**Product brief: pedalling tricycle robot for the classroom construction kit**

**Who and why**
- Schools teaching robotics to children of 8 and up want a model that is funny to watch and shows motors, gears and linkages at work.
- It is a plastic construction kit: a rider on a three-wheeler, built by the child around a programmable controller.

**What it must do**
- Drive forwards and backwards and turn both ways on a smooth table, with the legs pedalling as it goes.
- Travel at 0.2 m/s or faster, and climb a 1 in 10 ramp.
- Sense an object in front, hear a clap and obey a hand-held remote.

**Limits**
- Built model: at most 280 mm high, 220 mm long and 140 mm wide.
- At most 500 g with cells.
- Supply: 4.5 V from three AA cells (IEC LR6).

**Building**
- At most 60 fastenings for the child, each closed with 30 N or less, all reusable.
- The controller must take kit pieces on at least three faces, for other models.

**Fits the sets schools own**
- Holes on a 12 mm grid, 7.2 mm across, recessed 9.4 x 2 mm at each end; 4 mm holes between them.
- Plates 6 mm thick.

**Abuse and safety**
- Indoor use, with dust.
- Children block wheels, force them by hand, and lift the model by whatever is nearest.
- EN 71-1 and IEC 62115; cells reachable only with a tool.

**Volume and supply**
- 20,000 kits a year.
- We have moulding, press, machining and sheet-metal shops, printed prototypes, and regular suppliers of castings, turned parts, springs, motors, fasteners and assembled electronics.

## Design

## What the brief asks of the drive

At the 500 g limit the model weighs 4.9 N. A 1 in 10 ramp takes 0.5 N of thrust, or 8 N mm at each of two 66 mm wheels. Speed is easy. The hard cases are a child's hand on a wheel, and turning.

The 12 mm grid and 6 mm layers are given, so every axis outside the controller goes on a hole.

## One motor a side, and one wheel that turns two

| Choice | Options | Decision |
|---|---|---|
| Steering | One drive motor and a steered fork; or one motor per rear wheel | Motor per side. A steered fork also needs an actuator, plus a pivot and its linkage |
| Motor to road wheel and crank | Coupling rod; gears; friction ring between two discs | Ring. One rod has two dead points a turn. Gears don't slip by themselves, and their open teeth could nip a child's fingers |
| Motor position | Upright with a crown gear; or across the case | Across. Upright, the motor is 32.5 mm over its shaft in a room 37 mm high, and still needs a right-angle stage |
| Child's fastener | Screw and nut; rivet with separate pin; one-piece rivet | One piece. A separate pin doubles the 46 pieces to handle |

The motor wheel sits low on the torso. The rear disc carries the road wheel and the front disc is the crank. Both touch the same ring, so both turn the same way and the rider pedals in the direction of travel.

The controller is the torso, 60 x 36 x 120 mm. Cells stand at the back, the board in front of them and the drives below. It has 70 large kit holes on four faces.

## Torque from cell to floor

Two size 130 motors lie side by side, head to tail. Three stages of 9:33 and one of 9:25 give (33/9)³ x 25/9 = 137:1. The first three use module 0.5 and the output stage 0.6, where the torque is highest.

- Motor at best efficiency: 0.7 N mm x 137 x 0.66 = 63 N mm at the motor wheel.
- Estimated drag there: carrier 22, crank and leg 9, bearing and ring 8, together 39 N mm.
- Left: 63 − 39 = 24 N mm, which we rate as 22 at each road wheel, against the 8 needed.

The friction drive is wasteful, and we accept that for its slip and for having no open teeth.

## Setting the pinch

The disc axes lie 36 mm along and 12 mm down from the motor axis, so √(36² + 12²) = 37.95 mm away. The fitted ring is 40.4 mm across.

- Crank, 37.4 mm: overlap 20.2 + 18.7 − 37.95 = 0.95 mm.
- Carrier, 38.2 mm: overlap 1.35 mm.

Pivot play and tilt take back about 0.5 mm. The hollow silicone ring should then press with 1.8 N on the crank and 5.6 N on the carrier. The crank only moves a leg, so it gets the light pinch.

At a friction of 0.95 the carrier slips at 5.6 x 0.95 x 19.1 = 102 N mm, less its own drag: about 81 N mm at the road wheel. The gears then carry about 123 N mm. That is 16 N on the last teeth, or about 30 MPa at their roots. Acetal yields at about 65 MPa, but fatigue from repeated slipping has still to be worked out.

## Legs that never lock

The crank disc has one usable throw, its 12 mm hole. Hip and crank axis are 70 mm apart, so hip to pedal varies from 58 to 82 mm. Thigh and shin of 48 mm each reach 96 mm, so the knee never straightens: it works between 74 and 117 degrees. The two cranks share no shaft, so the legs drift in phase when the robot turns.

## Rivets a child can close

A 7.0 mm slotted shank turns freely in the 7.2 mm hole, so one rivet serves as fastener and pivot. Its 7.9 mm barbs open in the last recess, or behind the controller's wall. The short rivet joins two layers and the long one three, which lets a single rivet hold thigh, spacer and shoulder strip. Estimated forces are 22 N to close and 35 N to release with the rivet tool, which enters a 0.8 mm gap under the head.

## Pieces, materials and processes

At 20,000 kits a year, moulds suit all the plastic pieces.

| Pieces | Material | Process and what it asks |
|---|---|---|
| Case, front cover, battery door | Translucent yellow PC | Injection moulding; four side cores for the case's outer walls |
| Plates, strips, spacers, crank discs, front wheel, rims, motor wheels | ABS | Straight-pull moulds; draft, and pockets under the discs |
| Angles, hat brackets, stem joint | ABS | Moulds with side cores for the crosswise holes |
| Gearbox halves, sensor window, button | ABS | Straight-pull moulds |
| Rivets | Acetal | Mould parted along the axis; side core for bore and slot |
| Gears, gear covers, wheel carriers | Acetal | Moulded; gears pin-gated on the face |
| Tyres | TPE | Moulded on a floating core |
| Drive rings | Silicone | Moulded on a floating core |
| Cell contacts | Steel DC01, nickel plated | Stamped from strip |
| Board | FR4 | Two layers; chips reflow soldered, leaded parts soldered afterwards |

The carriers are acetal because they rub on the ABS side plates. The front wheel is plain ABS: it has no steering pivot and must slide sideways in a turn.

Bought parts include the motors, 2 x 13.8 mm needle rollers as gear pins, conical cell springs, switch, fuse, infrared emitters and receivers, plugs, screws and a brass insert.

## Cells, leads and a stray pin

The cells are in series behind a door with a hook and a captive M2 screw. A pin pushed through an open rivet hole could short the board's cell socket, so a 1.1 A resettable fuse sits ahead of it, on the minus contact's tag.

Six leads end in three plugs on the back of the board, clear of the rivets. The cells' plug has three ways and the motors' have two, so the cells can't be plugged into a motor's socket. No lead runs outside the case.

## Factory first, then the child

The factory:
1. Presses in the gear pins and pinions, closes the gearbox halves over both motors, loads the gears and screws on their covers.
2. Fits the door insert, contacts and fuse, then slides the gearbox into the case from the front.
3. Adds board, plugs, window and front cover, then cells and door.

The child rivets on the seat, frame, fork, front wheel and handlebar, then the side plates, drive discs, wheels, arms and legs, and last the head. Two screws hold the motor wheels. Cells change through the door; four screws open the case.

## Check against the brief

| Target | Verdict |
|---|---|
| 280 x 220 x 140 mm | Met: about 246 high, 192 long, 121 wide |
| 500 g | To be weighed: estimates run from 440 to about 490 g with cells |
| 0.2 m/s | 470°/s at the wheel gives 0.27 m/s; to be tested |
| 1 in 10 ramp | 2 x 22 / 33 = 1.3 N against 0.5 N; to be tested |
| Driving and turning both ways | To be tested; turning margin is thin |
| Pedalling | By the ring's friction; to be tested |
| Motors, gears and linkages shown | Legs in view, and one motor through the case's back. Gears missed: the opaque gearbox halves must be moulded in clear plastic, to show them there too |
| Object, clap, remote | Infrared pairs, microphone and receiver on the board; to be tested |
| Three LR6, 4.5 V | Met |
| 60 fastenings, 30 N, reusable | 46 rivets and 2 screws: count met; forces and reuse to be tested |
| Kit grid; three faces | Met; four faces |
| Blocked or forced wheel | Road wheel slips at about 81 N mm; to be tested. Motor wheel forced by hand: missed. Stalled motors: cut-off after 2 s still to be programmed; heating to be tested |
| Lifting by any part | To be tested |
| Cells behind a tool | Met |
| EN 71-1, IEC 62115 | To be tested |

Weak spots still open:

- **Turning.** The front wheel carries about 1.3 N. At a friction of 0.3 it resists with 0.39 N x 128 mm = 50 N mm. The rear wheels give 2 x 0.67 N x 51.7 mm = 69 N mm, before tyre scrub, which has yet to be worked out. If it eats the margin, the front wheel needs a more slippery rim.
- **Side plates.** Their rear rivets don't open fully: an estimated 10 N of hold against 6 N needed for the robot's weight, without a child's jerk. The case wall behind them must be thinned until they open.
- **Control and dust.** There is no encoder or brake, so straight running depends on matched drives, or on a trim in the controller's program. The case is open through its rivet holes; only the gear rooms are closed, so dust is still to be tested.

## A hand on the motor wheel: gears and heat

The first need below is missed and holds up release. The second needs a cut-off in the controller's program, which isn't shown yet; that and its heating test must also come before release.

- **Motor wheel.** A hand that forces it bypasses the slipping ring, and only the motor turning backwards relieves the gears. A slipping clutch must join the wheel to its output shaft, holding the 123 N mm that the drive can ask and letting go before the last teeth fail. The model doesn't have it: its grip, its wear and its room in a wheel 5.7 mm thick have still to be worked out and tested.
- **Both motors stalled.** They draw about 1.4 A, which the fuse may not cut off and the driver only limits, so up to 1.4 x 4.5 = 6.3 W would go on heating the case. The controller must therefore switch off a motor that draws over 0.55 A for 2 s, and rest it for 10 s whatever the remote asks. Running takes about 0.3 A a motor and the driver's limit is 0.68 A. If a child keeps both wheels blocked, the average would then be 6.3 x 2/12 = 1.05 W. The heating test may still change both times.

design.py (build123d, millimetres) builds the pieces and their assembly, and ends with product, the parts list, where each made piece names the folder of its shop programs. Its other words: bodies: what moves as one, the first standing still; joins: how the copies of a body hold; joints: a tree, each at 0 in the pose drawn; flexible: thin and springy; stops: copies that meet at the end of a range; loops: pins that close a linkage; couples: gears, screws, belts and cables; rolls: how it runs on the floor; cables: drawn only; order: each copy with the way it comes from, and how far; show: about six seconds of the product at work; along: threaded on before the wire is fixed; bends: pressed aside as the other moves; yearly: how many are made in a year; spec: the ratings, loads, sizes and flows of such a product; drives: what moves each axis. Part 1 of 2:

FILE: design.py
"""Pedalling tricycle rider, built from a 12 mm plate-and-rivet kit round its controller.

Each side has a geared motor of its own. Its rubber-ringed wheel is pinched between two discs: the
rear disc carries the road wheel, and the front disc is the crank that works the leg.
Places are given on the chassis grid: x forward, y to the rider's left, z up the torso, with the
origin on the motor wheels' axis.
"""
from functools import cache
from math import acos, asin, atan2, cos, degrees, dist, hypot, pi, radians, sin, tan

from build123d import *


# The kit's system
PITCH = 12
LAYER = 6  # thickness of a plate
EDGE_GAP = 0.1  # between plates that lie edge to edge
EDGE_R = 0.4
HOLE_D, RECESS_D, RECESS_H = 7.2, 9.4, 2
SMALL_D, SMALL_RECESS_D, SMALL_RECESS_H = 4, 5.2, 0.8
LEAD_IN = 0.25
DIMPLE_D, DIMPLE_H = 1.5, 0.3
EJECTOR_D, EJECTOR_H, EJECTOR_IN = 3, 0.1, 2.6  # round marks along the edges of a plate's back
DRAFT, SHOW_DRAFT = 0.6, 1
RUN = 0.2  # between faces that turn on each other
CORING_H = 4  # pockets in the hidden faces of thick pieces
HALF = (PITCH - EDGE_GAP) / 2  # from a hole to the plate's edge

# Rivets
RIVET_D, RIVET_BORE, RIVET_SLOT = 7, 4.3, 2
RIVET_LEG = 10.7
HEAD_D, HEAD_H, HEAD_GAP = 9.2, 1.2, 0.8  # the rivet tool goes into the gap under the head
BARB_D, BARB_LAND, TIP_D = 7.9, 0.2, 6.8
RIVET_PLAY = {2: 0.3, 3: 0.5}  # end play by the number of layers

# Spacer, stem joint, wheels
SPACER_D = 14
LEAF_T, LEAF_SLOT, LEAF_DEPTH, LEAF_TEETH, LEAF_ARC, TOOTH_D = 1.8, 1, 9.5, 14, 292.5, 1.2
ANGLE_CORING, ANGLE_ROOT = 7, 3.8
DISC_D, DISC_POCKET_R, DISC_POCKET_W, DISC_POCKET_ARC = 37.4, 15, 4.6, 16
CARRIER_D = 38.2  # larger than the crank, so that the ring grips it harder
FRONT_D, FRONT_POCKET_R, FRONT_POCKET_W, FRONT_POCKET_ARC, FRONT_POCKET_AT = 62, 26.2, 5.6, 10, 25
TYRE_D, TYRE_W, TYRE_SHOULDER, TYRE_CROWN, TYRE_STEP = 66, 18, 2, 0.4, (1.1, 0.4)
TYRE_WALL, TYRE_STRETCH = 2.5, 1.2
GROOVE_PITCH, GROOVE_W, GROOVE_H = 4.6, 0.8, 0.6
NOTCHES, NOTCH_W, NOTCH_L, NOTCH_H = 60, 1.2, 3, 1.3
RIM_D, RIM_MOUTH_D, RIM_BORE, RIM_THROAT, RIM_BEVEL = 52, 49.4, 46.4, 45.2, 2.5
RIM_OFFSET = 0.5  # the barrel stands this far outside the hub's back
RIM_RIBS, RIM_RIB_W, RIM_RIB_H = 12, 1.6, 1  # they stand between the tyre's beads
HUB_D, SPOKE_W, SPOKE_R, SPOKE_RISE, HUB_NOTCH = 35.2, 13.2, 8, 1.4, (4, 1.5)
PULLEY_D, PULLEY_T = 35.2, 5.7
PULLEY_CONE_D, PULLEY_CONE_H, PULLEY_SEAT_H = (12.4, 6), 1.6, 2.2
PULLEY_HUB_D, PULLEY_HUB_H, PULLEY_WEB, PULLEY_COLLAR, PULLEY_RIB = 8.6, 2, 1.3, (12.6, 0.3), (2.2, 0.6)
RING_D, RING_W = 40.4, 5  # on its wheel
RING_STRETCH, RING_CROWN, RING_HOLLOW = 0.8, 1.1, 2.4

# The model on the grid: (x, z) of each axis, and the angles at which it stands
REAR_AXLE, CRANK_AXLE, FRONT_AXLE = (-3 * PITCH, -PITCH), (3 * PITCH, -PITCH), (7.5 * PITCH, -3 * PITCH)
TOP_ROW = 8 * PITCH
HIP, SHOULDER = (0, 4 * PITCH), (PITCH, TOP_ROW)
LEG, THROW = 4 * PITCH, PITCH
FRAME_X, FRAME_Z = 5.5 * PITCH, 2 * PITCH  # middle of the front frame, where the column stands
BAR_Z = 6 * PITCH
RIGHT, LEFT = -1, 1
SIDES = {RIGHT: "right", LEFT: "left"}
CRANK_ANGLE = {RIGHT: -8, LEFT: -100}
WHEEL_ANGLE, FRONT_ANGLE, PULLEY_ANGLE, HAT_SPLAY = -40, 53, 77, 7
ARM_LIFT = 25  # an arm lifted by hand meets the chin

# Controller, outside
CASE_W, CASE_D, CASE_R, CASE_EDGE = 60, 36, 4.5, 0.8
CASE_TOP = TOP_ROW + LAYER
CASE_BOTTOM = -18
BACK, FRONT = -CASE_D / 2, CASE_D / 2
WINDOW_W, WINDOW_H, WINDOW_T = 34, 12, 6
EYE_D, EYE_PITCH, EYE_ROWS = 4.2, 6.3, (98.9, 93.1)
DOOR_TOP, DOOR_SLIDE, DOOR_T, SEAM_L = 78, 1.4, 1.5, 3

# Controller, inside
FIT = 0.1  # a side, between mouldings
GRIP = 0.08  # interference of what is pushed on by hand
WALL, THIN_WALL, RIB = 2, 1.5, 1.2
HOLED_WALL = LAYER - RECESS_H  # a rivet's barb catches behind it
CORNER_R = 0.8  # inside corners between walls
GATE_NOTCH = 6  # in the bottom wall's rim, for the stub of the front cover's gate
ROOM_W, ROOM_BOTTOM, ROOM_TOP = CASE_W - 2 * HOLED_WALL + 2 * FIT, CASE_BOTTOM + THIN_WALL, CASE_TOP - RIB
DRAW_W, DRAW_H = 8.2, 0.2  # a land behind the side plates' rivets takes up their end play
COVER_T, PAD_W, PAD_BOTTOM, NECK_PAD_X = 1.9, 43, 18.4, 5.7
SCREW_D, PILOT_D, CLEAR_D, SCREW_HEAD_D, BOSS_D = 2.2, 1.8, 2.4, 4.2, 4.5
WELL_D, WELL_OUT_D, WELL_H = 4.5, 6.6, 2  # a screw head sinks into a well
CASE_SCREWS = [(s * y, z) for y, z in ((19.5, 85), (19, -13.7)) for s in SIDES]
BOARD_SCREWS = [(s * 18.5, 36) for s in SIDES]
BOARD_X, BOARD_T, BOARD_W, BOARD_Z, BOARD_R = 7, 1.6, 46, (32, 100.3), 1
CELL_D, CELL_L, CELL_PITCH, CELL_X = 14.3, 50.3, 14.5, -8.6  # IEC LR6
BAY_W, BAY_BOTTOM, BAY_FLOOR, BAY_LEDGE, BAY_R = 43.6, 22.2, -1.2, 0.7, 1.2
CRADLE_PITCH, CRADLE_H = 28, 3
CONTACT_T, CONTACT_W, CONTACT_UP, DOME_D, DOME_H = 0.4, 10, 7.7, 2.4, 1.2
SPRING_WIRE, SPRING_D, SPRING_STEP, SPRING_TURNS = 0.5, 7.6, 0.55, (0.75, 2.75, 0.5)  # flat, rising and flat turns
SPRING_FREE, SPRING_FITTED = 6, 3.1
TAG_W, TAG_L, TAG_HOLE, PILOT_HOLE, PILOT_X = 2.4, 4.6, 1, 1.5, 5
CONTACT_BARB, CONTACT_BARB_X, SLOT_W, SLOT_H = 0.25, (1.5, 4.5), 1, 9
TAG_X = BAY_FLOOR + TAG_L - TAG_W / 2  # the hole in an end contact's tag
FUSE_D, FUSE_T, FUSE_R, FUSE_PITCH, FUSE_STAND, FUSE_TAIL = 7, 3, 1, 5.1, 1.5, 1.4  # radial PTC, its legs cropped
BAY_L = CELL_L + 2 * CONTACT_T + DOME_H + SPRING_FITTED
BAY_TOP, BAY_Z = BAY_BOTTOM + BAY_L, BAY_BOTTOM + BAY_L / 2
DOOR_SCREW_Z, HOOK_W, HOOK_Z = 83, 12, 17.9
CAPTIVE_D, CAPTIVE_PITCH, CAPTIVE_L, CAPTIVE_HEAD, WAIST_D, WAIST_L = 2, 0.4, 8, (4, 1.6), 1.5, 5  # M2; its waist floats in the door's thread
INSERT_D, INSERT_L = 3, 4
INSERT_X = BACK + WELL_H + WAIST_L
BUTTON_AT, BUTTON_D, BUTTON_FLANGE_D, BUTTON_SOCKET = (-11, 86), 6.4, 8.4, 2
SWITCH_W, SWITCH_H, SWITCH_OUT, SWITCH_STEM, SWITCH_TRAVEL, SWITCH_ON, SWITCH_PINS = 7, 7.2, 12, 3, 2.5, 1.5, (2.54, 5)
DIODE_D, DIODE_H, DIODE_STAND, LEAD_PITCH, LEAD_W, LEAD_L, LEAD_HOLE = 3, 5.2, 3.5, 2.54, 0.5, 2.3, 0.9
SOCKET, PLUG, PLUG_PITCH, SOCKET_PINS, SOCKET_HOLE = (5.9, 7.6, 4.8), (4.8, 5.6, 3.4), 2, 6.25, 0.75  # JST PH, with two ways
MOTOR_WAYS, CELL_WAYS = 2, 3  # the cells' plug is wider and fits no motor's socket; its middle way is empty
SOCKETS = [(y, BOARD_Z[0] + SOCKET_PINS) for y in (-8, 0, 8)]  # left motor, cells, right motor; on the board's back, out of the rivets' reach
MOTOR_SOCKETS, CELL_SOCKET = SOCKETS[::2], SOCKETS[1]
DIODES = [[(k * 2 * EYE_PITCH, z) for k in (-1, 0, 1)] for z in EYE_ROWS]  # emitters, receivers
MIC_AT, MIC_PINS, MIC_HOLE = (-EYE_PITCH, EYE_ROWS[1]), 1.9, 0.65
WIRE_D = 0.9

# Gearbox, each half drawn with z outward from the middle of the torso
MOTOR_D, MOTOR_FLATS, MOTOR_L, MOTOR_CAP = 20.1, 15.1, 25, 5  # size 130 can
MOTOR_BOSS_D, MOTOR_BOSS_H, REAR_BOSS_D, REAR_BOSS_H = 6.1, 1.6, 10, 2.3  # FA-130 outline
SHAFT_D, SHAFT_L, SHAFT_TAIL = 2, 3.9, 1.3
TERMINAL_PITCH, TERMINAL_TOP, TERMINAL_Z = 5, 11.2, -22.5
MOTOR_AT = (-8, 0)
PRESSURE_ANGLE, BACKLASH, TIP_GAP = 20, 0.1, 0.15
# Module, teeth, shift and addendum. The output stage is coarser, and both of its gears are shifted out.
PINION, WHEEL = (0.5, 9, 0.35, 0.9), (0.5, 33, -0.35, 0.9)
LAST_PINION, LAST_WHEEL = (0.6, 9, 0.35, 0.95), (0.6, 25, 0.2, 0.95)
STAGES = [(PINION, WHEEL)] * 3 + [(LAST_PINION, LAST_WHEEL)]
FACE, LAST_FACE, OUTPUT_FACE, COMPOUND_L, PINION_GAP = 1.4, 1.9, 2.8, 4, 0.7
MOTOR_PINION_FACE, PINION_PRESS, PINION_LEAD_IN = 2, 0.04, 0.2
GATE_RING_R, GATE_WELL_D, GATE_WELL_H, GATE_D, GATE_SUNK = 5, 2.6, 0.3, 1, 0.05  # three gates are sunk into the back of each wheel
FLOOR_GAP, FLOOR_R = 0.7, 0.7  # under the first wheel, clear of its gates' stubs; radius of the corners on the bulkhead
PIN_D, PIN_L, PIN_PRESS, PIN_SEAT, PIN_PLAY, PIN_FLOOR, PIN_BOSS_D, PIN_BOSS_OFF = 2, 13.8, 0.03, 2.05, 0.1, 0.9, 4.2, 0.3
OUTPUT_D, OUTPUT_FLATS, OUTPUT_PILOT_H, BEARING_D, SPIGOT_D, SPIGOT_H = 6.6, 4.6, 9, 10, 9.2, 1.8
GEARBOX_W, GEAR_ROOM_D, PINION_ROOM_D = 31.8, 17.5, 6.8
GEARBOX_SCREW, GEARBOX_BOSS_D = (13, -11.6), 4.7
COVER_SCREWS = [(-12.5, -4.4), (9.8, 10)]
SCREW_GRIP, MOTOR_KEY = 7.5, 14
BULKHEAD = MOTOR_L / 2 + FIT  # the wall between motors and gears begins here
GEAR_FLOOR = BULKHEAD + MOTOR_BOSS_H
FIRST_STAGE, SECOND_STAGE = GEAR_FLOOR + FLOOR_GAP, BULKHEAD + SHAFT_L + PINION_GAP
THIRD_STAGE, OUTPUT_Z = FIRST_STAGE + COMPOUND_L + FIT, SECOND_STAGE + COMPOUND_L + FIT
GEAR_LID = OUTPUT_Z + OUTPUT_FACE + RUN
LID_TOP = GEAR_LID + RIB
PIN_END = BULKHEAD + PIN_FLOOR + PIN_L
CENTRES = PINION[0] * (PINION[1] + WHEEL[1]) / 2

# Layers, outward from the middle
PLATE_OUT = CASE_W / 2 + LAYER  # outer face of side plates, strips and arms
DISC_OUT = PLATE_OUT + RUN + LAYER
THIGH_OUT = DISC_OUT + RUN + LAYER
SHIN_OUT = THIGH_OUT + RUN + LAYER
PULLEY_OUT = DISC_OUT
OUTPUT_END = PULLEY_OUT - PULLEY_SEAT_H - PULLEY_WEB
OUTPUT_SHOULDER = PULLEY_OUT - PULLEY_T - PULLEY_HUB_H
FACE_Z = CASE_TOP + LAYER + 2.5 * PITCH  # middle of the face

MIN_Z = (Align.CENTER, Align.CENTER, Align.MIN)
MAX_Z = (Align.CENTER, Align.CENTER, Align.MAX)


def polar(centre, r, angle):
    return centre[0] + r * cos(radians(angle)), centre[1] + r * sin(radians(angle))


def bearing(a, b):
    return degrees(atan2(b[1] - a[1], b[0] - a[0]))


def apex(a, b, length):
    """The point that is length away from both a and b, left of the way from a to b."""
    return polar(a, length, bearing(a, b) + degrees(acos(dist(a, b) / (2 * length))))


IDLER_AT = apex(MOTOR_AT, (0, 0), CENTRES)
PEDAL = {s: polar(CRANK_AXLE, THROW, CRANK_ANGLE[s]) for s in SIDES}
KNEE = {s: apex(HIP, PEDAL[s], LEG) for s in SIDES}


# Features that many pieces share

def post(d, z0, z1, draft=DRAFT, end_r=0):
    """A round boss or core, d across at z0 and drafted toward z1, where its edge may be rounded."""
    end = d / 2 - abs(z1 - z0) * tan(radians(draft))
    with BuildPart() as part:
        with BuildSketch(Plane.XZ) as section:
            Polygon((0, z0), (d / 2, z0), (end, z1), (0, z1), align=None)
            if end_r:
                fillet(section.vertices().sort_by_distance((end, z1))[0], end_r)
        revolve(axis=Axis.Z)
    return part.part


def pad(w, y0, y1, z0, z1, r=0, draft=DRAFT, end_r=0):
    """A rib, pad or pocket, w wide from y0 to y1 at z0 and drafted toward z1, where its edges may be rounded."""
    with BuildPart() as part:
        with BuildSketch(), Locations((0, (y0 + y1) / 2)):
            RectangleRounded(w, y1 - y0, r) if r else Rectangle(w, y1 - y0)
        extrude(amount=abs(z1 - z0), taper=draft)
        if end_r:
            fillet(part.edges().group_by(Axis.Z)[-1], end_r)
        if z1 < z0:
            mirror(about=Plane.XY, mode=Mode.REPLACE)
    return part.part.moved(Pos(0, 0, z0))


@cache
def hole(d=HOLE_D, recess_d=RECESS_D, recess_h=RECESS_H, t=LAYER, ends=2):
    """A kit hole through a plate that lies about z = 0, recessed at the top or at both ends."""
    top = [(d / 2, t / 2 - recess_h), (recess_d / 2, t / 2 - recess_h), (recess_d / 2, t / 2 - LEAD_IN), (recess_d / 2 + LEAD_IN, t / 2), (0, t / 2)]
    bottom = [(r, -z) for r, z in reversed(top)] if ends == 2 else [(0, -t / 2), (d / 2, -t / 2)]
    with BuildPart() as part:
        with BuildSketch(Plane.XZ):
            Polygon(*bottom, *top, align=None)
        revolve(axis=Axis.Z)
    return part.part


def small_hole(t=LAYER, ends=2):
    return hole(SMALL_D, SMALL_RECESS_D, SMALL_RECESS_H, t, ends)


def dimple():
    """A small round hollow under a face at z = 0."""
    return post(DIMPLE_D, 0, -DIMPLE_H, 45)


def arc_pocket(r, width, arc, at):
    """A drafted pocket with round ends that runs along a circle, in the underside of a disc."""
    narrow = width - 2 * CORING_H * tan(radians(SHOW_DRAFT))
    with BuildPart() as part:
        with BuildSketch(Plane.XZ.rotated((0, 0, at - arc / 2))):
            Polygon((r - width / 2, 0), (r + width / 2, 0), (r + narrow / 2, CORING_H), (r - narrow / 2, CORING_H), align=None)
        revolve(axis=Axis.Z, revolution_arc=arc)
        with PolarLocations(r, 2, at - arc / 2, 2 * arc):
            add(post(width, 0, CORING_H, SHOW_DRAFT))
    return part.part


# Plates, angles and rivets

def plate(rows, columns, dimples=()):
    with BuildPart() as part:
        with BuildSketch():
            if rows == 1:
                SlotOverall(columns * PITCH - EDGE_GAP, 2 * HALF)
            else:
                RectangleRounded(columns * PITCH - EDGE_GAP, rows * PITCH - EDGE_GAP, HALF)
        extrude(amount=LAYER / 2, taper=SHOW_DRAFT)
        fillet(part.edges().group_by(Axis.Z)[-1], EDGE_R)
        mirror(about=Plane.XY)
        with GridLocations(PITCH, PITCH, columns, rows):
            add(hole(), mode=Mode.SUBTRACT)
        if rows > 1:
            with GridLocations(PITCH, PITCH, columns - 1, rows - 1):
                add(small_hole(), mode=Mode.SUBTRACT)
        for x, y in dimples:
            with Locations((x * PITCH, y * PITCH, LAYER / 2)):
                add(dimple(), mode=Mode.SUBTRACT)
        with Locations((0, 0, -LAYER / 2)), GridLocations(PITCH, rows * PITCH - 2 * EJECTOR_IN, columns - 1, 2):
            Cylinder(EJECTOR_D / 2, EJECTOR_H, align=MIN_Z, mode=Mode.SUBTRACT)
    return part.part


def make_plate_5x7():
    return plate(5, 7, [(-2, 1.5), (2, -1.5)])


def make_plate_5x5():
    return plate(5, 5)


def make_plate_3x7():
    return plate(3, 7)


def make_plate_3x3():
    return plate(3, 3)


def make_plate_2x5():
    return plate(2, 5, [(-1, 0), (1, 0)])


def make_strip_1x7():
    return plate(1, 7)


def make_strip_1x5():
    return plate(1, 5, [(0.5, 0.25)])


def leg_outline(rows, length):
    """One leg of an angle: square at the corner, where x = 0, and rounded at its end."""
    with BuildSketch() as outline:
        if rows == 1:
            with Locations((length - HALF, 0)):
                Circle(HALF)
            Rectangle(length - HALF, 2 * HALF, align=(Align.MIN, Align.CENTER))
        else:
            Rectangle(length, rows * PITCH - EDGE_GAP, align=(Align.MIN, Align.CENTER))
            fillet(outline.vertices().group_by(Axis.X)[-1], HALF)
    return outline.sketch


def angle(rows, foot_holes, upright_holes):
    """The foot lies on z = 0 and the upright on x = 0; holes are measured from these outer faces."""
    foot = Plane.XY.offset(LAYER / 2)
    upright = Plane((LAYER / 2, 0, 0), x_dir=(0, 0, 1), z_dir=(1, 0, 0))
    legs = [(foot, foot_holes, THIN_WALL), (upright, upright_holes, LAYER + 0.5)]
    with BuildPart() as part:
        for plane, holes, _ in legs:
            with BuildSketch(plane):
                add(leg_outline(rows, holes[-1] + HALF))
            extrude(amount=LAYER / 2, both=True)
        flats = part.faces().filter_by(Axis.X) + part.faces().filter_by(Axis.Z)
        rims = {edge for face in flats if face.area > PITCH * LAYER * rows for edge in face.edges()}
        fillet([edge for edge in rims if not edge.is_interior], EDGE_R)
        if foot_holes[0] >= PITCH:  # the steel over the foot draws up along the upright's root, which is drafted
            flare = (PITCH - LAYER / 2) * tan(radians(DRAFT))
            half = (rows * PITCH - EDGE_GAP) / 2 + flare
            with Locations((LAYER - ANGLE_ROOT / 2 + flare, 0)):
                add(pad(ANGLE_ROOT, -half, half, LAYER / 2, PITCH, EDGE_R + flare))
        for plane, holes, blank in legs:
            with Locations(plane):
                if holes[0] < PITCH:  # half under the upright: recessed from below only
                    with Locations((holes[0], 0)):
                        add([post(HOLE_D, -LAYER / 2, LAYER / 2), post(RECESS_D, -LAYER / 2, RECESS_H - LAYER / 2)], mode=Mode.SUBTRACT)
                    continue
                with Locations((sum(holes) / 2, 0)):
                    with GridLocations(PITCH, PITCH, len(holes), rows):
                        add(hole(), mode=Mode.SUBTRACT)
                    if rows > 1:
                        add(small_hole(), mode=Mode.SUBTRACT)
                length = holes[0] - RECESS_D / 2 - THIN_WALL - blank
                if length > 0:  # the blank stretch at the corner is cored from outside
                    with Locations((blank + length / 2, 0)), GridLocations(0, PITCH, 1, rows):
                        add(pad(length, -ANGLE_CORING / 2, ANGLE_CORING / 2, -LAYER / 2, 0, 0.5), mode=Mode.SUBTRACT)
    return part.part


def make_frame_angle():
    return angle(2, (PITCH, 2 * PITCH), (1.5 * PITCH, 2.5 * PITCH))


def make_neck_angle():
    return angle(1, (1.5 * PITCH, 2.5 * PITCH), (1.5 * PITCH, 2.5 * PITCH))


def make_hat_bracket():
    return angle(1, (PITCH / 2,), (PITCH, 2 * PITCH))


def make_stem_joint():
    """Two holes in line, and a head turned across them with a toothed leaf. The handlebar lies on its shoulder and can't turn."""
    head = Plane.YZ.offset(LAYER / 2)
    with BuildPart() as part:
        with BuildSketch(Plane((0, -PITCH / 2, 0), x_dir=(0, -1, 0), z_dir=(0, 0, 1))):
            add(leg_outline(1, 1.5 * PITCH + HALF))
        extrude(amount=LAYER)
        with BuildSketch(Plane.YZ):
            Circle(LAYER)
            Rectangle(PITCH / 2, LAYER, align=(Align.MAX, Align.MIN))
        extrude(amount=HALF)
        with Locations((0, -PITCH, LAYER / 2), (0, -2 * PITCH, LAYER / 2), head):
            add(hole(), mode=Mode.SUBTRACT)
        with BuildSketch(), Locations((LEAF_T + LEAF_SLOT / 2, LAYER)):
            SlotOverall(2 * LEAF_DEPTH, LEAF_SLOT, rotation=90)
        extrude(amount=LAYER, both=True, mode=Mode.SUBTRACT)
        with Locations(Plane.YZ), PolarLocations(RECESS_D / 2, LEAF_TEETH, -LEAF_ARC / 2, LEAF_ARC, endpoint=True):
            Box(2 * (LAYER - RECESS_D / 2) + 2 * FIT, TOOTH_D / 2, TOOTH_D / 2, rotation=(45, 0, 0), mode=Mode.SUBTRACT)
        with Locations((HALF / 2, -PITCH / 2 - 0.4, LAYER)):
            add(dimple(), mode=Mode.SUBTRACT)
    return part.part


def make_spacer():
    with BuildPart() as part:
        Cylinder(SPACER_D / 2, LAYER)
        fillet(part.edges().filter_by(GeomType.CIRCLE), EDGE_R)
        add(hole(), mode=Mode.SUBTRACT)
    return part.part


def rivet_core(layers):
    """The bore and the slot that leave a rivet two springy legs."""
    far = -layers * LAYER
    with BuildPart() as core:
        add(post(RIVET_BORE, far, 0))
        add(pad(PITCH, -RIVET_SLOT / 2, RIVET_SLOT / 2, far, far + RIVET_LEG))
    return core.part


def rivet(layers):
    """z = 0 is the face of the first plate; the collar fills its recess, and the barbs open in the last plate's.

    It goes in with about 22 N, and the barbs' 45 degree backs let go at about 35 N under the rivet tool.
    """
    far, top, shank, rise = -layers * LAYER, HEAD_GAP + HEAD_H, RIVET_D / 2, (BARB_D - RIVET_D) / 2
    crest = far + RECESS_H - RIVET_PLAY[layers] - (BARB_D - HOLE_D) / 2
    nose = [(0, far + RUN), (TIP_D / 2 - rise, far + RUN), (shank, crest - BARB_LAND)]
    with BuildPart() as barb:
        with BuildSketch(Plane.XZ):
            Polygon(*nose, (shank, crest), (shank - 2 * rise, crest + 2 * rise), (0, crest + 2 * rise), align=None)
        revolve(axis=Axis.Z)
    with BuildPart() as part:
        with BuildSketch(Plane.XZ) as profile:
            Polygon(*nose, (shank, -RECESS_H), (HEAD_D / 2, -RECESS_H), (HEAD_D / 2, 0), (shank, 0),
                    (shank, HEAD_GAP), (HEAD_D / 2, HEAD_GAP), (HEAD_D / 2, top), (0, top), align=None)
            fillet(profile.vertices().group_by(Axis.Y)[-1].sort_by(Axis.X)[-1], EDGE_R)
        revolve(axis=Axis.Z)
        with GridLocations(0, 2 * rise, 1, 2):  # set off the axis, so that they pass the hole as the legs close
            add(barb.part)
        add(rivet_core(layers), mode=Mode.SUBTRACT)
    return part.part


def make_short_rivet():
    return rivet(2)


def make_long_rivet():
    return rivet(3)


# Wheels

def disc(d, reach, pockets):
    """A round plate with the kit's holes as far as reach, cored on its inner face."""
    grid = [(i, j) for i in range(-2, 3) for j in range(-2, 3)]
    with BuildPart() as part:
        add(post(d, 0, LAYER / 2, SHOW_DRAFT))
        fillet(part.edges().filter_by(GeomType.CIRCLE).sort_by(Axis.Z)[-1], EDGE_R)
        mirror(about=Plane.XY)
        with Locations(*[(i * PITCH, j * PITCH) for i, j in grid if hypot(i, j) * PITCH + RECESS_D / 2 < d / 2]):
            add(hole(), mode=Mode.SUBTRACT)
        with GridLocations(PITCH, PITCH, 2 * reach, 2 * reach):
            add(small_hole(), mode=Mode.SUBTRACT)
        with Locations((0, 0, -LAYER / 2)), PolarLocations(0, 4):
            add(pockets, mode=Mode.SUBTRACT)
    return part.part


def disc_pockets(more=0):
    return [arc_pocket(DISC_POCKET_R, DISC_POCKET_W + more, DISC_POCKET_ARC, 45)]


def front_pockets(more=0):
    return [arc_pocket(FRONT_POCKET_R, FRONT_POCKET_W + more, FRONT_POCKET_ARC, s * FRONT_POCKET_AT) for s in SIDES]


def make_disc():
    return disc(DISC_D, 1, disc_pockets())


def make_wheel_carrier():  # acetal, because it bears on the side plate's ABS as it turns
    return disc(CARRIER_D, 1, disc_pockets())


def make_front_wheel():
    with BuildPart() as part:
        add(disc(FRONT_D, 2, front_pockets()))
        with Locations((0, 0, LAYER / 2)), PolarLocations(FRONT_POCKET_R, 2, start_angle=-30):
            add(dimple(), mode=Mode.SUBTRACT)
    return part.part


def make_rim():
    """The hub's back lies on z = 0."""
    inner, middle, outer = RIM_OFFSET, RIM_OFFSET + TYRE_W / 2, RIM_OFFSET + TYRE_W
    crown = RIM_D / 2 + TYRE_W / 2 * tan(radians(DRAFT))
    spoke_end = RIM_BORE / 2
    with BuildPart() as part:
        with BuildSketch(Plane.XY.offset(LAYER / 2)) as cross:
            Rectangle(RIM_D, SPOKE_W)
            Rectangle(SPOKE_W, RIM_D)
            fillet(cross.vertices().sort_by_distance((0, 0))[:4], SPOKE_R)
        extrude(amount=LAYER, taper=SHOW_DRAFT)
        mirror(about=Plane.XY.offset(LAYER / 2))
        with BuildSketch(Plane.XZ):  # the spokes are dished
            with BuildLine():
                Polyline((HUB_D / 2, LAYER), (0, LAYER), (0, 0), (HUB_D / 2, 0), (HUB_D / 2 + 1, LAYER / 2), (spoke_end, LAYER / 2), (spoke_end, LAYER + SPOKE_RISE))
                TangentArc((HUB_D / 2, LAYER), (spoke_end, LAYER + SPOKE_RISE), tangent=(1, 0))
            make_face()
        revolve(axis=Axis.Z, mode=Mode.INTERSECT)
        with BuildSketch(Plane.XZ):
            Polygon((RIM_BORE / 2, inner), (RIM_D / 2 - EDGE_R, inner), (RIM_D / 2, inner + EDGE_R), (crown, middle), (RIM_D / 2, outer),
                    (RIM_MOUTH_D / 2, outer), (RIM_BORE / 2, outer - RIM_BEVEL), (RIM_THROAT / 2, LAYER / 2), align=None)
        revolve(axis=Axis.Z)
        with PolarLocations(RIM_D / 2, RIM_RIBS):
            for end in SIDES:
                add(pad(2 * RIM_RIB_H, -RIM_RIB_W / 2, RIM_RIB_W / 2, middle, middle + end * (TYRE_W / 2 - TYRE_WALL - FIT)))
        with Locations((0, 0, LAYER / 2)):
            with Locations((0, 0), *[polar((0, 0), PITCH, k * 90) for k in range(4)]):
                add(hole(), mode=Mode.SUBTRACT)
            with GridLocations(PITCH, PITCH, 2, 2):
                add(small_hole(), mode=Mode.SUBTRACT)
        Cylinder(RECESS_D / 2 + RUN, RECESS_H + 2 * RUN, align=MIN_Z, mode=Mode.SUBTRACT)  # room for the axle rivet's head
        with Locations((0, 0, LAYER)):
            with PolarLocations(PITCH / 2, 4):
                Box(PITCH / 2, *HUB_NOTCH, align=MAX_Z, mode=Mode.SUBTRACT)
            with PolarLocations(PITCH + 0.1, 2, start_angle=135):
                add(dimple(), mode=Mode.SUBTRACT)
    return part.part


def make_tyre():
    """A hollow section about z = 0, with three grooves and notched shoulders."""
    bead, tread, side = (RIM_D - TYRE_STRETCH) / 2, TYRE_D / 2, TYRE_W / 2
    step_r, step_z = RIM_D / 2 + TYRE_STEP[0], side - TYRE_STEP[1]
    with BuildPart() as part:
        with BuildSketch(Plane.XZ) as section:
            with BuildLine():
                Polyline((tread - TYRE_CROWN, side), (step_r + TYRE_STEP[1], side), (step_r, step_z), (bead, step_z),
                         (bead, -step_z), (step_r, -step_z), (step_r + TYRE_STEP[1], -side), (tread - TYRE_CROWN, -side))
                ThreePointArc((tread - TYRE_CROWN, -side), (tread, 0), (tread - TYRE_CROWN, side))
            make_face()
            fillet(section.vertices().group_by(Axis.X)[-1], TYRE_SHOULDER)
            with Locations((bead, 0)):
                RectangleRounded(2 * (tread - TYRE_WALL - bead), TYRE_W - 2 * TYRE_WALL, 1, mode=Mode.SUBTRACT)
            with Locations((tread, 0)), GridLocations(0, GROOVE_PITCH, 1, 3):
                SlotOverall(2 * GROOVE_H, GROOVE_W, mode=Mode.SUBTRACT)
        revolve(axis=Axis.Z)
        with Locations((0, 0, side), (0, 0, -side)), PolarLocations(tread, NOTCHES, start_angle=180 / NOTCHES):
            Box(2 * NOTCH_H, NOTCH_W, 2 * NOTCH_L, mode=Mode.SUBTRACT)
    return part.part


def output_shaft(play=0):
    """The drafted shaft of an output gear, with two flats at its end; z = 0 is the middle of the torso."""
    root, shoulder, flat = OUTPUT_Z + OUTPUT_FACE, OUTPUT_SHOULDER - RUN, (OUTPUT_FLATS + play) / 2
    with BuildPart() as part:
        add([post(2 * OUTPUT_D, root, shoulder), pad(2 * OUTPUT_D, -flat, flat, shoulder, OUTPUT_END)])
        add(post(OUTPUT_D + play, root, OUTPUT_END), mode=Mode.INTERSECT)
    return part.part


def make_motor_wheel():
    """A ribbed pulley about z = 0, with four of the kit's rivet holes. Its hub reaches into the side plate and takes the output shaft's flats."""
    face = PULLEY_T / 2
    with BuildPart() as part:
        Cylinder(PULLEY_D / 2, PULLEY_T)
        Cylinder(PULLEY_D / 2 + PULLEY_RIB[1], PULLEY_RIB[0])  # the ring straddles it
        chamfer(part.edges().filter_by(GeomType.CIRCLE).sort_by(SortBy.RADIUS)[-2:], LEAD_IN)
        # If a child leans on the rider, the side plate bears on this collar and stays clear of the rim
        add(post(PULLEY_COLLAR[0], -face, -face - PULLEY_COLLAR[1]))
        add(post(PULLEY_HUB_D, -face, -face - PULLEY_HUB_H))
        with Locations((0, 0, face - LAYER / 2)), PolarLocations(PITCH, 4):
            add(hole(), mode=Mode.SUBTRACT)
        with PolarLocations(PITCH, 4, start_angle=45):
            add(small_hole(PULLEY_T), mode=Mode.SUBTRACT)
        with Locations((0, 0, face)):
            Cone(PULLEY_CONE_D[1] / 2, PULLEY_CONE_D[0] / 2, PULLEY_CONE_H, align=MAX_Z, mode=Mode.SUBTRACT)
            Cylinder(PULLEY_CONE_D[1] / 2, PULLEY_SEAT_H, align=MAX_Z, mode=Mode.SUBTRACT)
        Hole(CLEAR_D / 2)
        with Locations((0, 0, face - PULLEY_OUT)):
            add(output_shaft(RUN), mode=Mode.SUBTRACT)
    return part.part


def make_drive_ring():
    """Silicone, 45 Shore A, drawn as moulded: its whole section moves out by half of RING_STRETCH as it goes on the wheel.

    The crown is hollow, and gives like a tyre: 1.8 N at a squeeze of 0.45, 3 N at 0.6 and 5.6 N at 0.85.
    Fitted, it overlaps the crank by 0.95 and the carrier by 1.35, of which play and tilt of the pivots give back 0.5.
    """
    seat, crown = (PULLEY_D - RING_STRETCH) / 2, (RING_D - RING_STRETCH) / 2
    with BuildPart() as part:
        with BuildSketch(Plane.XZ):
            with Locations((seat, 0)):
                SlotOverall(2 * (crown - seat), RING_W)
                SlotOverall(2 * (crown - RING_CROWN - seat), RING_HOLLOW, mode=Mode.SUBTRACT)
            Rectangle(2 * seat, PULLEY_T, mode=Mode.SUBTRACT)
        revolve(axis=Axis.Z)
    return part.part


# Controller: these pieces are drawn with x and y as the grid's y and z, and z toward the front

CASE_ROWS = range(2 * PITCH, TOP_ROW + 1, PITCH)
# Each contact: its middle, its width, and the end of the bay where it stands (1 is the top)
BRIDGES = [(-end * CELL_PITCH / 2, CONTACT_W + CELL_PITCH, end) for end in (1, -1)]
END_CONTACTS = [(end * CELL_PITCH, CONTACT_W, end) for end in (1, -1)]
DOOR_W, DOOR_BOTTOM = BAY_W + 2 * BAY_LEDGE, BAY_BOTTOM - BAY_LEDGE
CUP_FLOOR = BACK + WELL_H + RIB
GROOVE_SPAN, IDLER_GROOVE = CASE_W - 2 * RIB, PIN_BOSS_D + 4 * RUN


def side_openings(s):
    """Rivet holes, the end of the door's seam and the slot for the output bearing in one side of the case."""
    wall = Plane((s * (CASE_W - LAYER) / 2, 0, 0), x_dir=(0, 1, 0), z_dir=(s, 0, 0))
    with BuildPart() as part:
        with Locations(wall):
            with Locations(*[(z, k * PITCH) for z in CASE_ROWS for k in (-1, 0, 1)]):
                add(hole(ends=1))
            with Locations(*[(z + PITCH / 2, k * PITCH / 2) for z in CASE_ROWS[:-1] for k in SIDES]):
                add(small_hole(ends=1))
            with Locations(*[(-PITCH, k * PITCH) for k in SIDES]):  # under the gearbox, for builds without the motor wheel
                add(hole(ends=1))
            with Locations((DOOR_TOP + DOOR_SLIDE / 2, s * (BACK + SEAM_L / 2), LAYER / 2)):
                Box(DOOR_SLIDE, SEAM_L, RECESS_H, align=MAX_Z)
        with BuildSketch(wall), Locations((0, s * FRONT / 2)):
            SlotCenterToCenter(FRONT, BEARING_D + 2 * FIT, rotation=90)
        extrude(amount=LAYER / 2, both=True)
    return part.part


def top_openings():
    """Rivet holes for the neck, and the notch for the sensor window."""
    wall = Plane((0, CASE_TOP - LAYER / 2, 0), x_dir=(1, 0, 0), z_dir=(0, 1, 0))
    with BuildPart() as part:
        with Locations(wall), Locations((0, PITCH / 2)):
            with GridLocations(PITCH, PITCH, 3, 2):
                add(hole(ends=1))
            with GridLocations(PITCH, 0, 2, 1):
                add(small_hole(ends=1))
        with Locations((0, CASE_TOP, FRONT)):
            Box(WINDOW_W + 2 * FIT, LAYER, WINDOW_T + FIT, align=(Align.CENTER, Align.MAX, Align.MAX))
    return part.part


def make_case():
    floor, well_floor = BACK + WALL, BOARD_X - WALL
    spread = 2 * tan(radians(DRAFT))  # growth across a drafted feature for each mm of its height
    bay_h = BAY_FLOOR - BACK
    with BuildPart() as part:
        add(pad(CASE_W, CASE_BOTTOM, CASE_TOP, BACK, FRONT, CASE_R, draft=0))
        fillet(part.edges().filter_by(Plane.XY), CASE_EDGE)
        add(pad(ROOM_W, ROOM_BOTTOM, ROOM_TOP, FRONT, floor, CASE_EDGE), mode=Mode.SUBTRACT)
        add(pad(WINDOW_W + 2, CASE_TOP - HOLED_WALL, CASE_TOP - FIT, floor, NECK_PAD_X))
        add(pad(GATE_NOTCH, CASE_BOTTOM - WALL, ROOM_BOTTOM + WALL, FRONT, FRONT - COVER_T), mode=Mode.SUBTRACT)

        # Grooves for the caps over the idler pins, and lands for the side plates' rivets
        # The rear rivet's barbs stay 0.1 up their slope, and hold about 10 N against the 6 N that the robot's weight asks.
        with Locations((0, IDLER_AT[1])):
            add(pad(GROOVE_SPAN, -IDLER_GROOVE / 2, IDLER_GROOVE / 2, FRONT, -abs(IDLER_AT[0]) - IDLER_GROOVE / 2), mode=Mode.SUBTRACT)
        land = ROOM_W / 2 - DRAW_H - (FRONT - floor) * spread / 2
        with Locations(*[(s * (land + WALL / 2), FRAME_Z) for s in SIDES]):
            add(pad(WALL, -DRAW_W / 2, DRAW_W / 2, floor, FRONT - COVER_T - FIT))

        # Battery bay with cradles and slots for the contacts
        skin = THIN_WALL + bay_h * spread / 2
        add(pad(BAY_W + 2 * skin, BAY_BOTTOM - skin, BAY_TOP + skin, floor, BAY_FLOOR + THIN_WALL, BAY_R + THIN_WALL, end_r=CORNER_R + THIN_WALL))
        back_wall = part.faces().filter_by_position(Axis.Z, floor - FIT, floor + FIT).sort_by(SortBy.AREA)[-1]
        fillet(back_wall.inner_wires().edges(), CORNER_R)
        add(pad(ROOM_W, DOOR_TOP, DOOR_TOP + DOOR_SLIDE + RIB, floor, floor + RIB))
        with Locations((0, DOOR_SCREW_Z)):
            add(pad(WELL_OUT_D + 3, -WELL_OUT_D / 2 - RIB, WELL_OUT_D / 2 + DOOR_SLIDE + THIN_WALL, floor, CUP_FLOOR + THIN_WALL, THIN_WALL))
            add(pad(2 * INSERT_D + RUN, BAY_TOP - WALL - DOOR_SCREW_Z, INSERT_D + DOOR_SLIDE, floor, INSERT_X + INSERT_L, WALL))
        flare = bay_h * spread / 2
        add(pad(BAY_W + 2 * flare, BAY_BOTTOM - flare, BAY_TOP + flare, BACK, BAY_FLOOR, BAY_R, end_r=CORNER_R), mode=Mode.SUBTRACT)
        with Locations((0, BAY_Z)), GridLocations(0, CRADLE_PITCH, 1, 2):
            add(cradle())
        for y, width, end in BRIDGES + END_CONTACTS:
            with Locations(Pos(y, BAY_Z + end * BAY_L / 2) * Rot(0, 0, 90 + 90 * end)):
                add(contact_slot(width))
                add(pad(width, 0, SLOT_W, BAY_FLOOR - SLOT_W, BAY_FLOOR, draft=0), mode=Mode.SUBTRACT)  # the contact's foot stands in a square seat
                if width == CONTACT_W:
                    Box(TAG_W + 2 * RUN, SLOT_W, 2 * (THIN_WALL - BAY_FLOOR), align=(Align.CENTER, Align.MIN, Align.CENTER), mode=Mode.SUBTRACT)

        # Seat for the door; the room in which it slides open runs across the back as a seam
        with BuildSketch(Plane.XY.offset(BACK)):
            with Locations((0, DOOR_BOTTOM - FIT)):
                Rectangle(DOOR_W + 2 * FIT, DOOR_TOP + DOOR_SLIDE - DOOR_BOTTOM + FIT, align=(Align.CENTER, Align.MIN))
            with Locations((0, DOOR_TOP)):
                Rectangle(CASE_W, DOOR_SLIDE, align=(Align.CENTER, Align.MIN))
                Rectangle(WELL_OUT_D + 2 * RUN, DOOR_SCREW_Z - DOOR_TOP, align=(Align.CENTER, Align.MIN))
            with Locations((0, HOOK_Z - FIT)):
                Rectangle(HOOK_W + 2 * RUN, DOOR_BOTTOM - HOOK_Z, align=(Align.CENTER, Align.MIN))
        extrude(amount=DOOR_T, mode=Mode.SUBTRACT)
        with BuildSketch(Plane.XY.offset(BACK)), Locations((0, DOOR_SCREW_Z + DOOR_SLIDE / 2)):
            SlotCenterToCenter(DOOR_SLIDE, WELL_OUT_D + 2 * RUN, rotation=90)
        extrude(amount=CUP_FLOOR - BACK, mode=Mode.SUBTRACT)
        add(pad(HOOK_W + 2 * RUN, HOOK_Z - FIT, BAY_BOTTOM - skin, BACK, floor + CORNER_R, draft=0), mode=Mode.SUBTRACT)  # the hook's way, through wall and corner
        with Locations((0, DOOR_SCREW_Z)):  # the undone screw hangs in a slot, so that the door can slide with it
            add(pad(CLEAR_D, -CLEAR_D / 2, CLEAR_D / 2 + DOOR_SLIDE, CUP_FLOOR, INSERT_X, CLEAR_D / 2 - FIT), mode=Mode.SUBTRACT)
            add(post(INSERT_D, INSERT_X + INSERT_L, INSERT_X, 0), mode=Mode.SUBTRACT)
        with Locations(BUTTON_AT):
            add(post(BUTTON_D + 2 * RUN, BACK, floor, 0), mode=Mode.SUBTRACT)

        # Screw wells for the front cover and bosses for the board
        with Locations(*CASE_SCREWS):
            add(post(WELL_OUT_D + (BOARD_X - floor) * spread, floor, BOARD_X))
            add(post(WELL_D + (well_floor - BACK) * spread, BACK, well_floor), mode=Mode.SUBTRACT)
            add(post(CLEAR_D, well_floor, BOARD_X, 0), mode=Mode.SUBTRACT)
        with Locations(*BOARD_SCREWS):
            add(post(BOSS_D, BAY_FLOOR + THIN_WALL, BOARD_X))
            add(post(PILOT_D, BOARD_X, BAY_FLOOR + THIN_WALL + 0.5), mode=Mode.SUBTRACT)
        add([side_openings(RIGHT), side_openings(LEFT), top_openings()], mode=Mode.SUBTRACT)
    return part.part


def cradle():
    """A scalloped rib across the bay's floor."""
    with BuildPart() as part:
        add(pad(BAY_W + 1, -RIB / 2, RIB / 2, BAY_FLOOR, BAY_FLOOR - CRADLE_H))
        with Locations(*[(k * CELL_PITCH, 0, CELL_X) for k in (-1, 0, 1)]):
            Cylinder(CELL_D / 2 + FIT / 2, 2 * RIB, rotation=(90, 0, 0), mode=Mode.SUBTRACT)
    return part.part


def contact_slot(width):
    """Two lipped ribs on an end wall at y = 0, between which a contact's barbs bite. The lips stop a jolted cell before its spring is solid."""
    mouth = BAY_FLOOR - SLOT_H
    with BuildPart() as part:
        add(pad(width + 2 * RIB + RUN, -SLOT_W, SLOT_W + RIB + FIT, BAY_FLOOR, mouth))
        add(pad(width + RUN, -2 * SLOT_W, SLOT_W + FIT, mouth, BAY_FLOOR), mode=Mode.SUBTRACT)
        add(pad(width - 2 * SLOT_W, 0, 2 * (SLOT_W + RIB), mouth, BAY_FLOOR), mode=Mode.SUBTRACT)
    return part.part


def make_front_cover():
    inside = FRONT - COVER_T
    window = CASE_TOP - WINDOW_H - FIT
    middle = Plane.XY.offset(FRONT - LAYER / 2)
    with BuildPart() as part:
        with BuildSketch(Plane.XY.offset(FRONT)):
            with Locations((0, (ROOM_BOTTOM + ROOM_TOP) / 2)):
                RectangleRounded(ROOM_W - 2 * FIT, ROOM_TOP - ROOM_BOTTOM - 2 * FIT, CASE_EDGE)
            Rectangle(CASE_W - 2 * FIT, BEARING_D)
            with Locations((0, IDLER_AT[1])):  # ears close the idler pins' grooves
                Rectangle(GROOVE_SPAN - 2 * FIT, IDLER_GROOVE - 2 * FIT)
        extrude(amount=-COVER_T)
        add(pad(PAD_W, PAD_BOTTOM, ROOM_TOP - 2 * FIT, inside, FRONT - HOLED_WALL, THIN_WALL))
        with Locations(*[(s * (CASE_W / 2 - FIT - WALL / 2), 0) for s in SIDES]):  # tongues close the bearings' slots
            add(pad(WALL, -BEARING_D / 2, BEARING_D / 2, inside, WALL))
        Cylinder(BEARING_D / 2 + FIT, CASE_W, rotation=(0, 90, 0), mode=Mode.SUBTRACT)
        for y, z in CASE_SCREWS:  # the upper bosses clamp the board
            seat = BOARD_X + (BOARD_T if z > 0 else 0)
            with Locations((y, z)):
                add(post(BOSS_D + 2 * FIT, inside, seat))
                add(post(PILOT_D, seat, inside - 0.5), mode=Mode.SUBTRACT)
        add(pad(WINDOW_W + 2 * FIT, window, CASE_TOP, FRONT - LAYER, FRONT, draft=0), mode=Mode.SUBTRACT)
        with Locations(middle):
            with Locations(*[(k * PITCH, z) for z in CASE_ROWS[:-1] for k in (-1, 0, 1)]):
                add(hole(ends=1), mode=Mode.SUBTRACT)
            with Locations(*[((k + 0.5) * PITCH, z + PITCH / 2) for z in CASE_ROWS[:-2] for k in range(-2, 2)]):
                add(small_hole(ends=1), mode=Mode.SUBTRACT)
    return part.part


def make_battery_door():
    hook = BACK + WALL + RUN
    with BuildPart() as part:
        with BuildSketch(Plane.XY.offset(BACK)):
            with Locations((0, (DOOR_BOTTOM + DOOR_TOP) / 2)):
                RectangleRounded(DOOR_W, DOOR_TOP - DOOR_BOTTOM, CASE_EDGE)
            with Locations((0, HOOK_Z)):
                Rectangle(HOOK_W, DOOR_BOTTOM - HOOK_Z, align=(Align.CENTER, Align.MIN))
            with Locations((0, DOOR_TOP)):
                Rectangle(WELL_OUT_D, DOOR_SCREW_Z - DOOR_TOP, align=(Align.CENTER, Align.MIN))
        extrude(amount=DOOR_T)
        add(pad(HOOK_W, HOOK_Z, HOOK_Z + RIB, BACK + DOOR_T, hook + RIB, draft=0))
        add(pad(HOOK_W, HOOK_Z - RIB + FIT, HOOK_Z, hook, hook + RIB, draft=0))
        with Locations((0, DOOR_SCREW_Z)):
            add(post(WELL_OUT_D, BACK, CUP_FLOOR, 0))
            add(post(WELL_D, BACK, BACK + WELL_H, 0), mode=Mode.SUBTRACT)
            add(post(CAPTIVE_D, BACK, CUP_FLOOR, 0), mode=Mode.SUBTRACT)  # tapped M2: the screw's thread is run through once, and keeps it in the door
        with Locations((0, DOOR_TOP - PITCH, BACK)), GridLocations(0, 2 * RIB, 1, 5):  # thumb grip
            Box(WINDOW_W / 2, RIB, 2 * DIMPLE_H, mode=Mode.SUBTRACT)
    return part.part


def make_sensor_window():
    bottom, back = CASE_TOP - WINDOW_H, FRONT - WINDOW_T
    with BuildPart() as part:
        add(pad(WINDOW_W, bottom, CASE_TOP, back, FRONT))
        with Locations(*[(s * (WINDOW_W / 2 + 0.4), 0) for s in SIDES]):  # feet between board and cover
            add(pad(2 * THIN_WALL, bottom + 1, BOARD_Z[1] - FIT, back, BOARD_X + BOARD_T))
            add(pad(2 * THIN_WALL, bottom + 1, BOARD_Z[1] - FIT, back, FRONT - HOLED_WALL - FIT))
        with Locations(*[(k * EYE_PITCH, z) for z in EYE_ROWS for k in range(-2, 3)]):
            add(post(EYE_D, FRONT, back), mode=Mode.SUBTRACT)
    return part.part

def make_button():
    stem_top, flange = BOARD_X - SWITCH_OUT, BACK + WALL + RUN
    with BuildPart() as part:
        add(post(BUTTON_D, flange, BACK - SWITCH_TRAVEL))
        fillet(part.edges().filter_by(GeomType.CIRCLE).sort_by(Axis.Z)[0], CASE_EDGE)
        add(post(BUTTON_FLANGE_D, flange, flange + RIB, 0))
        add(post(BUTTON_D, flange + RIB, stem_top + BUTTON_SOCKET))
        grip = SWITCH_STEM - GRIP
        add(pad(grip, -grip / 2, grip / 2, stem_top, stem_top + BUTTON_SOCKET, draft=0), mode=Mode.SUBTRACT)
        add(post(grip - FIT, stem_top, BACK - SWITCH_TRAVEL + THIN_WALL), mode=Mode.SUBTRACT)
    return part.part


def make_board():
    with BuildPart() as part:
        with BuildSketch():
            with Locations((0, sum(BOARD_Z) / 2)):
                RectangleRounded(BOARD_W, BOARD_Z[1] - BOARD_Z[0], BOARD_R)
            with Locations(*BOARD_SCREWS, *CASE_SCREWS[:2]):
                Circle(CLEAR_D / 2, mode=Mode.SUBTRACT)
            with Locations(*DIODES[0], *DIODES[1]), GridLocations(LEAD_PITCH, 0, 2, 1):
                Circle(LEAD_HOLE / 2, mode=Mode.SUBTRACT)
            with Locations(BUTTON_AT), GridLocations(*SWITCH_PINS, 3, 2):
                Circle(LEAD_HOLE / 2, mode=Mode.SUBTRACT)
            with Locations(*MOTOR_SOCKETS), GridLocations(PLUG_PITCH, 0, MOTOR_WAYS, 1):
                Circle(SOCKET_HOLE / 2, mode=Mode.SUBTRACT)
            with Locations(CELL_SOCKET), GridLocations(PLUG_PITCH, 0, CELL_WAYS, 1):
                Circle(SOCKET_HOLE / 2, mode=Mode.SUBTRACT)
            with Locations(MIC_AT), GridLocations(MIC_PINS, 0, 2, 1):
                Circle(MIC_HOLE / 2, mode=Mode.SUBTRACT)
        extrude(amount=BOARD_T)
    return part.part


# Battery contacts: the plate lies on z = 0, x points into the bay, and each cell's axis is at x = 0

CONTACT_FOOT = BAY_FLOOR - CELL_X


def cell_axes(cells):
    return [(k - (cells - 1) / 2) * CELL_PITCH for k in range(cells)]


def contact_outline(cells):
    edge = (CONTACT_W + (cells - 1) * CELL_PITCH) / 2
    half = [(-CONTACT_UP, edge), (CONTACT_BARB_X[0], edge), (CONTACT_BARB_X[0], edge + CONTACT_BARB), (CONTACT_BARB_X[1], edge), (CONTACT_FOOT, edge)]
    if cells == 1:
        half += [(CONTACT_FOOT, TAG_W / 2), (CONTACT_FOOT + TAG_L, TAG_W / 2)]
    return [(x, -y) for x, y in half] + half[::-1]


def contact(cells):
    """A rigid plate with a dome for each cell. The dome takes a plus end, or centres the spring that takes a minus end."""
    with BuildPart() as part:
        with BuildSketch():
            Polygon(*contact_outline(cells), align=None)
            with Locations(*[(PILOT_X, y) for y in cell_axes(cells)]):
                Circle(PILOT_HOLE / 2, mode=Mode.SUBTRACT)
            if cells == 1:
                with Locations((CONTACT_FOOT + TAG_L - TAG_W / 2, 0)):
                    Circle(TAG_HOLE / 2, mode=Mode.SUBTRACT)
        extrude(amount=CONTACT_T)
        with Locations(*[(0, y) for y in cell_axes(cells)]):
            add(post(DOME_D + 2 * DOME_H, CONTACT_T, CONTACT_T + DOME_H, 45))
            add(post(DOME_D + 2 * DOME_H, 0, DOME_H, 45), mode=Mode.SUBTRACT)
    return part.part


def make_bridge_contact():
    return contact(2)


def make_end_contact():
    return contact(1)


# Gearbox

def tip_radius(module, teeth, shift, addendum):
    return module * (teeth / 2 + shift + addendum)


@cache
def gear_outline(gear, mate):
    """Involute teeth with fully rounded roots, the first on +x."""
    module, teeth, shift, _ = gear
    pitch_r, alpha = module * teeth / 2, radians(PRESSURE_ANGLE)
    base, tip, root = pitch_r * cos(alpha), tip_radius(*gear), CENTRES - tip_radius(*mate) - TIP_GAP
    foot = max(base, root + 0.6 * module)
    thick = module * (pi / 2 + 2 * shift * tan(alpha)) - BACKLASH / 2

    def flank(r, k, side):
        roll = acos(min(base / r, 1))
        return polar((0, 0), r, k * 360 / teeth + side * degrees(thick / (2 * pitch_r) + tan(alpha) - alpha - tan(roll) + roll))

    with BuildSketch() as outline:
        with BuildLine():
            for k in range(teeth):
                for side in SIDES:
                    ThreePointArc(*[flank(r, k, side) for r in (foot, (foot + tip) / 2, tip)])
                Line(flank(tip, k, -1), flank(tip, k, 1))
                ThreePointArc(flank(foot, k, 1), polar((0, 0), root, (k + 0.5) * 360 / teeth), flank(foot, k + 1, -1))
        make_face()
    return outline.sketch


def gate_well():
    """A hollow under a face at z = 0, in which the stub of a pin gate stands."""
    with BuildPart() as part:
        add(post(GATE_WELL_D, 0, GATE_WELL_H, 45))
        add(post(GATE_D, GATE_SUNK, GATE_WELL_H, 0), mode=Mode.SUBTRACT)
    return part.part


def make_motor_pinion():
    """It is pressed on flush with the shaft's end, and passes through the seat of the motor's boss."""
    bore = (SHAFT_D - PINION_PRESS) / 2
    with BuildPart() as part:
        extrude(gear_outline(PINION, WHEEL), MOTOR_PINION_FACE, dir=(0, 0, 1))
        Hole(bore)
        Cone(bore + PINION_LEAD_IN, bore, PINION_LEAD_IN, align=MIN_Z, mode=Mode.SUBTRACT)
    return part.part


def compound_gear(face, pinion, length):
    with BuildPart() as part:
        extrude(gear_outline(WHEEL, PINION), face, dir=(0, 0, 1))
        extrude(pinion, length, dir=(0, 0, 1))
        Hole((PIN_D + PIN_PLAY) / 2)
        with PolarLocations(GATE_RING_R, 3):
            add(gate_well(), mode=Mode.SUBTRACT)
    return part.part


def make_compound_gear():
    return compound_gear(FACE, gear_outline(PINION, WHEEL), COMPOUND_L)


def make_last_compound_gear():
    return compound_gear(LAST_FACE, gear_outline(LAST_PINION, LAST_WHEEL), GEAR_LID - FIT - THIRD_STAGE)


def make_output_gear():
    end = OUTPUT_END - OUTPUT_Z
    with BuildPart() as part:
        with Locations((0, 0, -OUTPUT_Z)):
            add(output_shaft())
        chamfer(part.edges().group_by(Axis.Z)[-1], 0.3)
        extrude(gear_outline(LAST_WHEEL, LAST_PINION), OUTPUT_FACE, dir=(0, 0, 1))
        add(post(PIN_D + PIN_PLAY, 0, OUTPUT_BORE_H, 0), mode=Mode.SUBTRACT)
        add(post(PILOT_D, end, end - OUTPUT_PILOT_H), mode=Mode.SUBTRACT)
        with PolarLocations(GATE_RING_R, 3):
            add(gate_well(), mode=Mode.SUBTRACT)
    return part.part


MOTOR_BEDS = [MOTOR_AT, (-MOTOR_AT[0], MOTOR_AT[1])]  # the front of this side's motor, and the rear of the other
GEAR_ROOMS = [((0, 0), GEAR_ROOM_D), (IDLER_AT, GEAR_ROOM_D), (MOTOR_AT, PINION_ROOM_D), (MOTOR_BEDS[1], REAR_BOSS_D + 4 * FIT)]
JOIN_SCREW = (-GEARBOX_SCREW[0], GEARBOX_SCREW[1])
CUP_SEAT = LID_TOP - WELL_H - RIB
OUTPUT_BORE_H = PIN_END + 0.5 - OUTPUT_Z
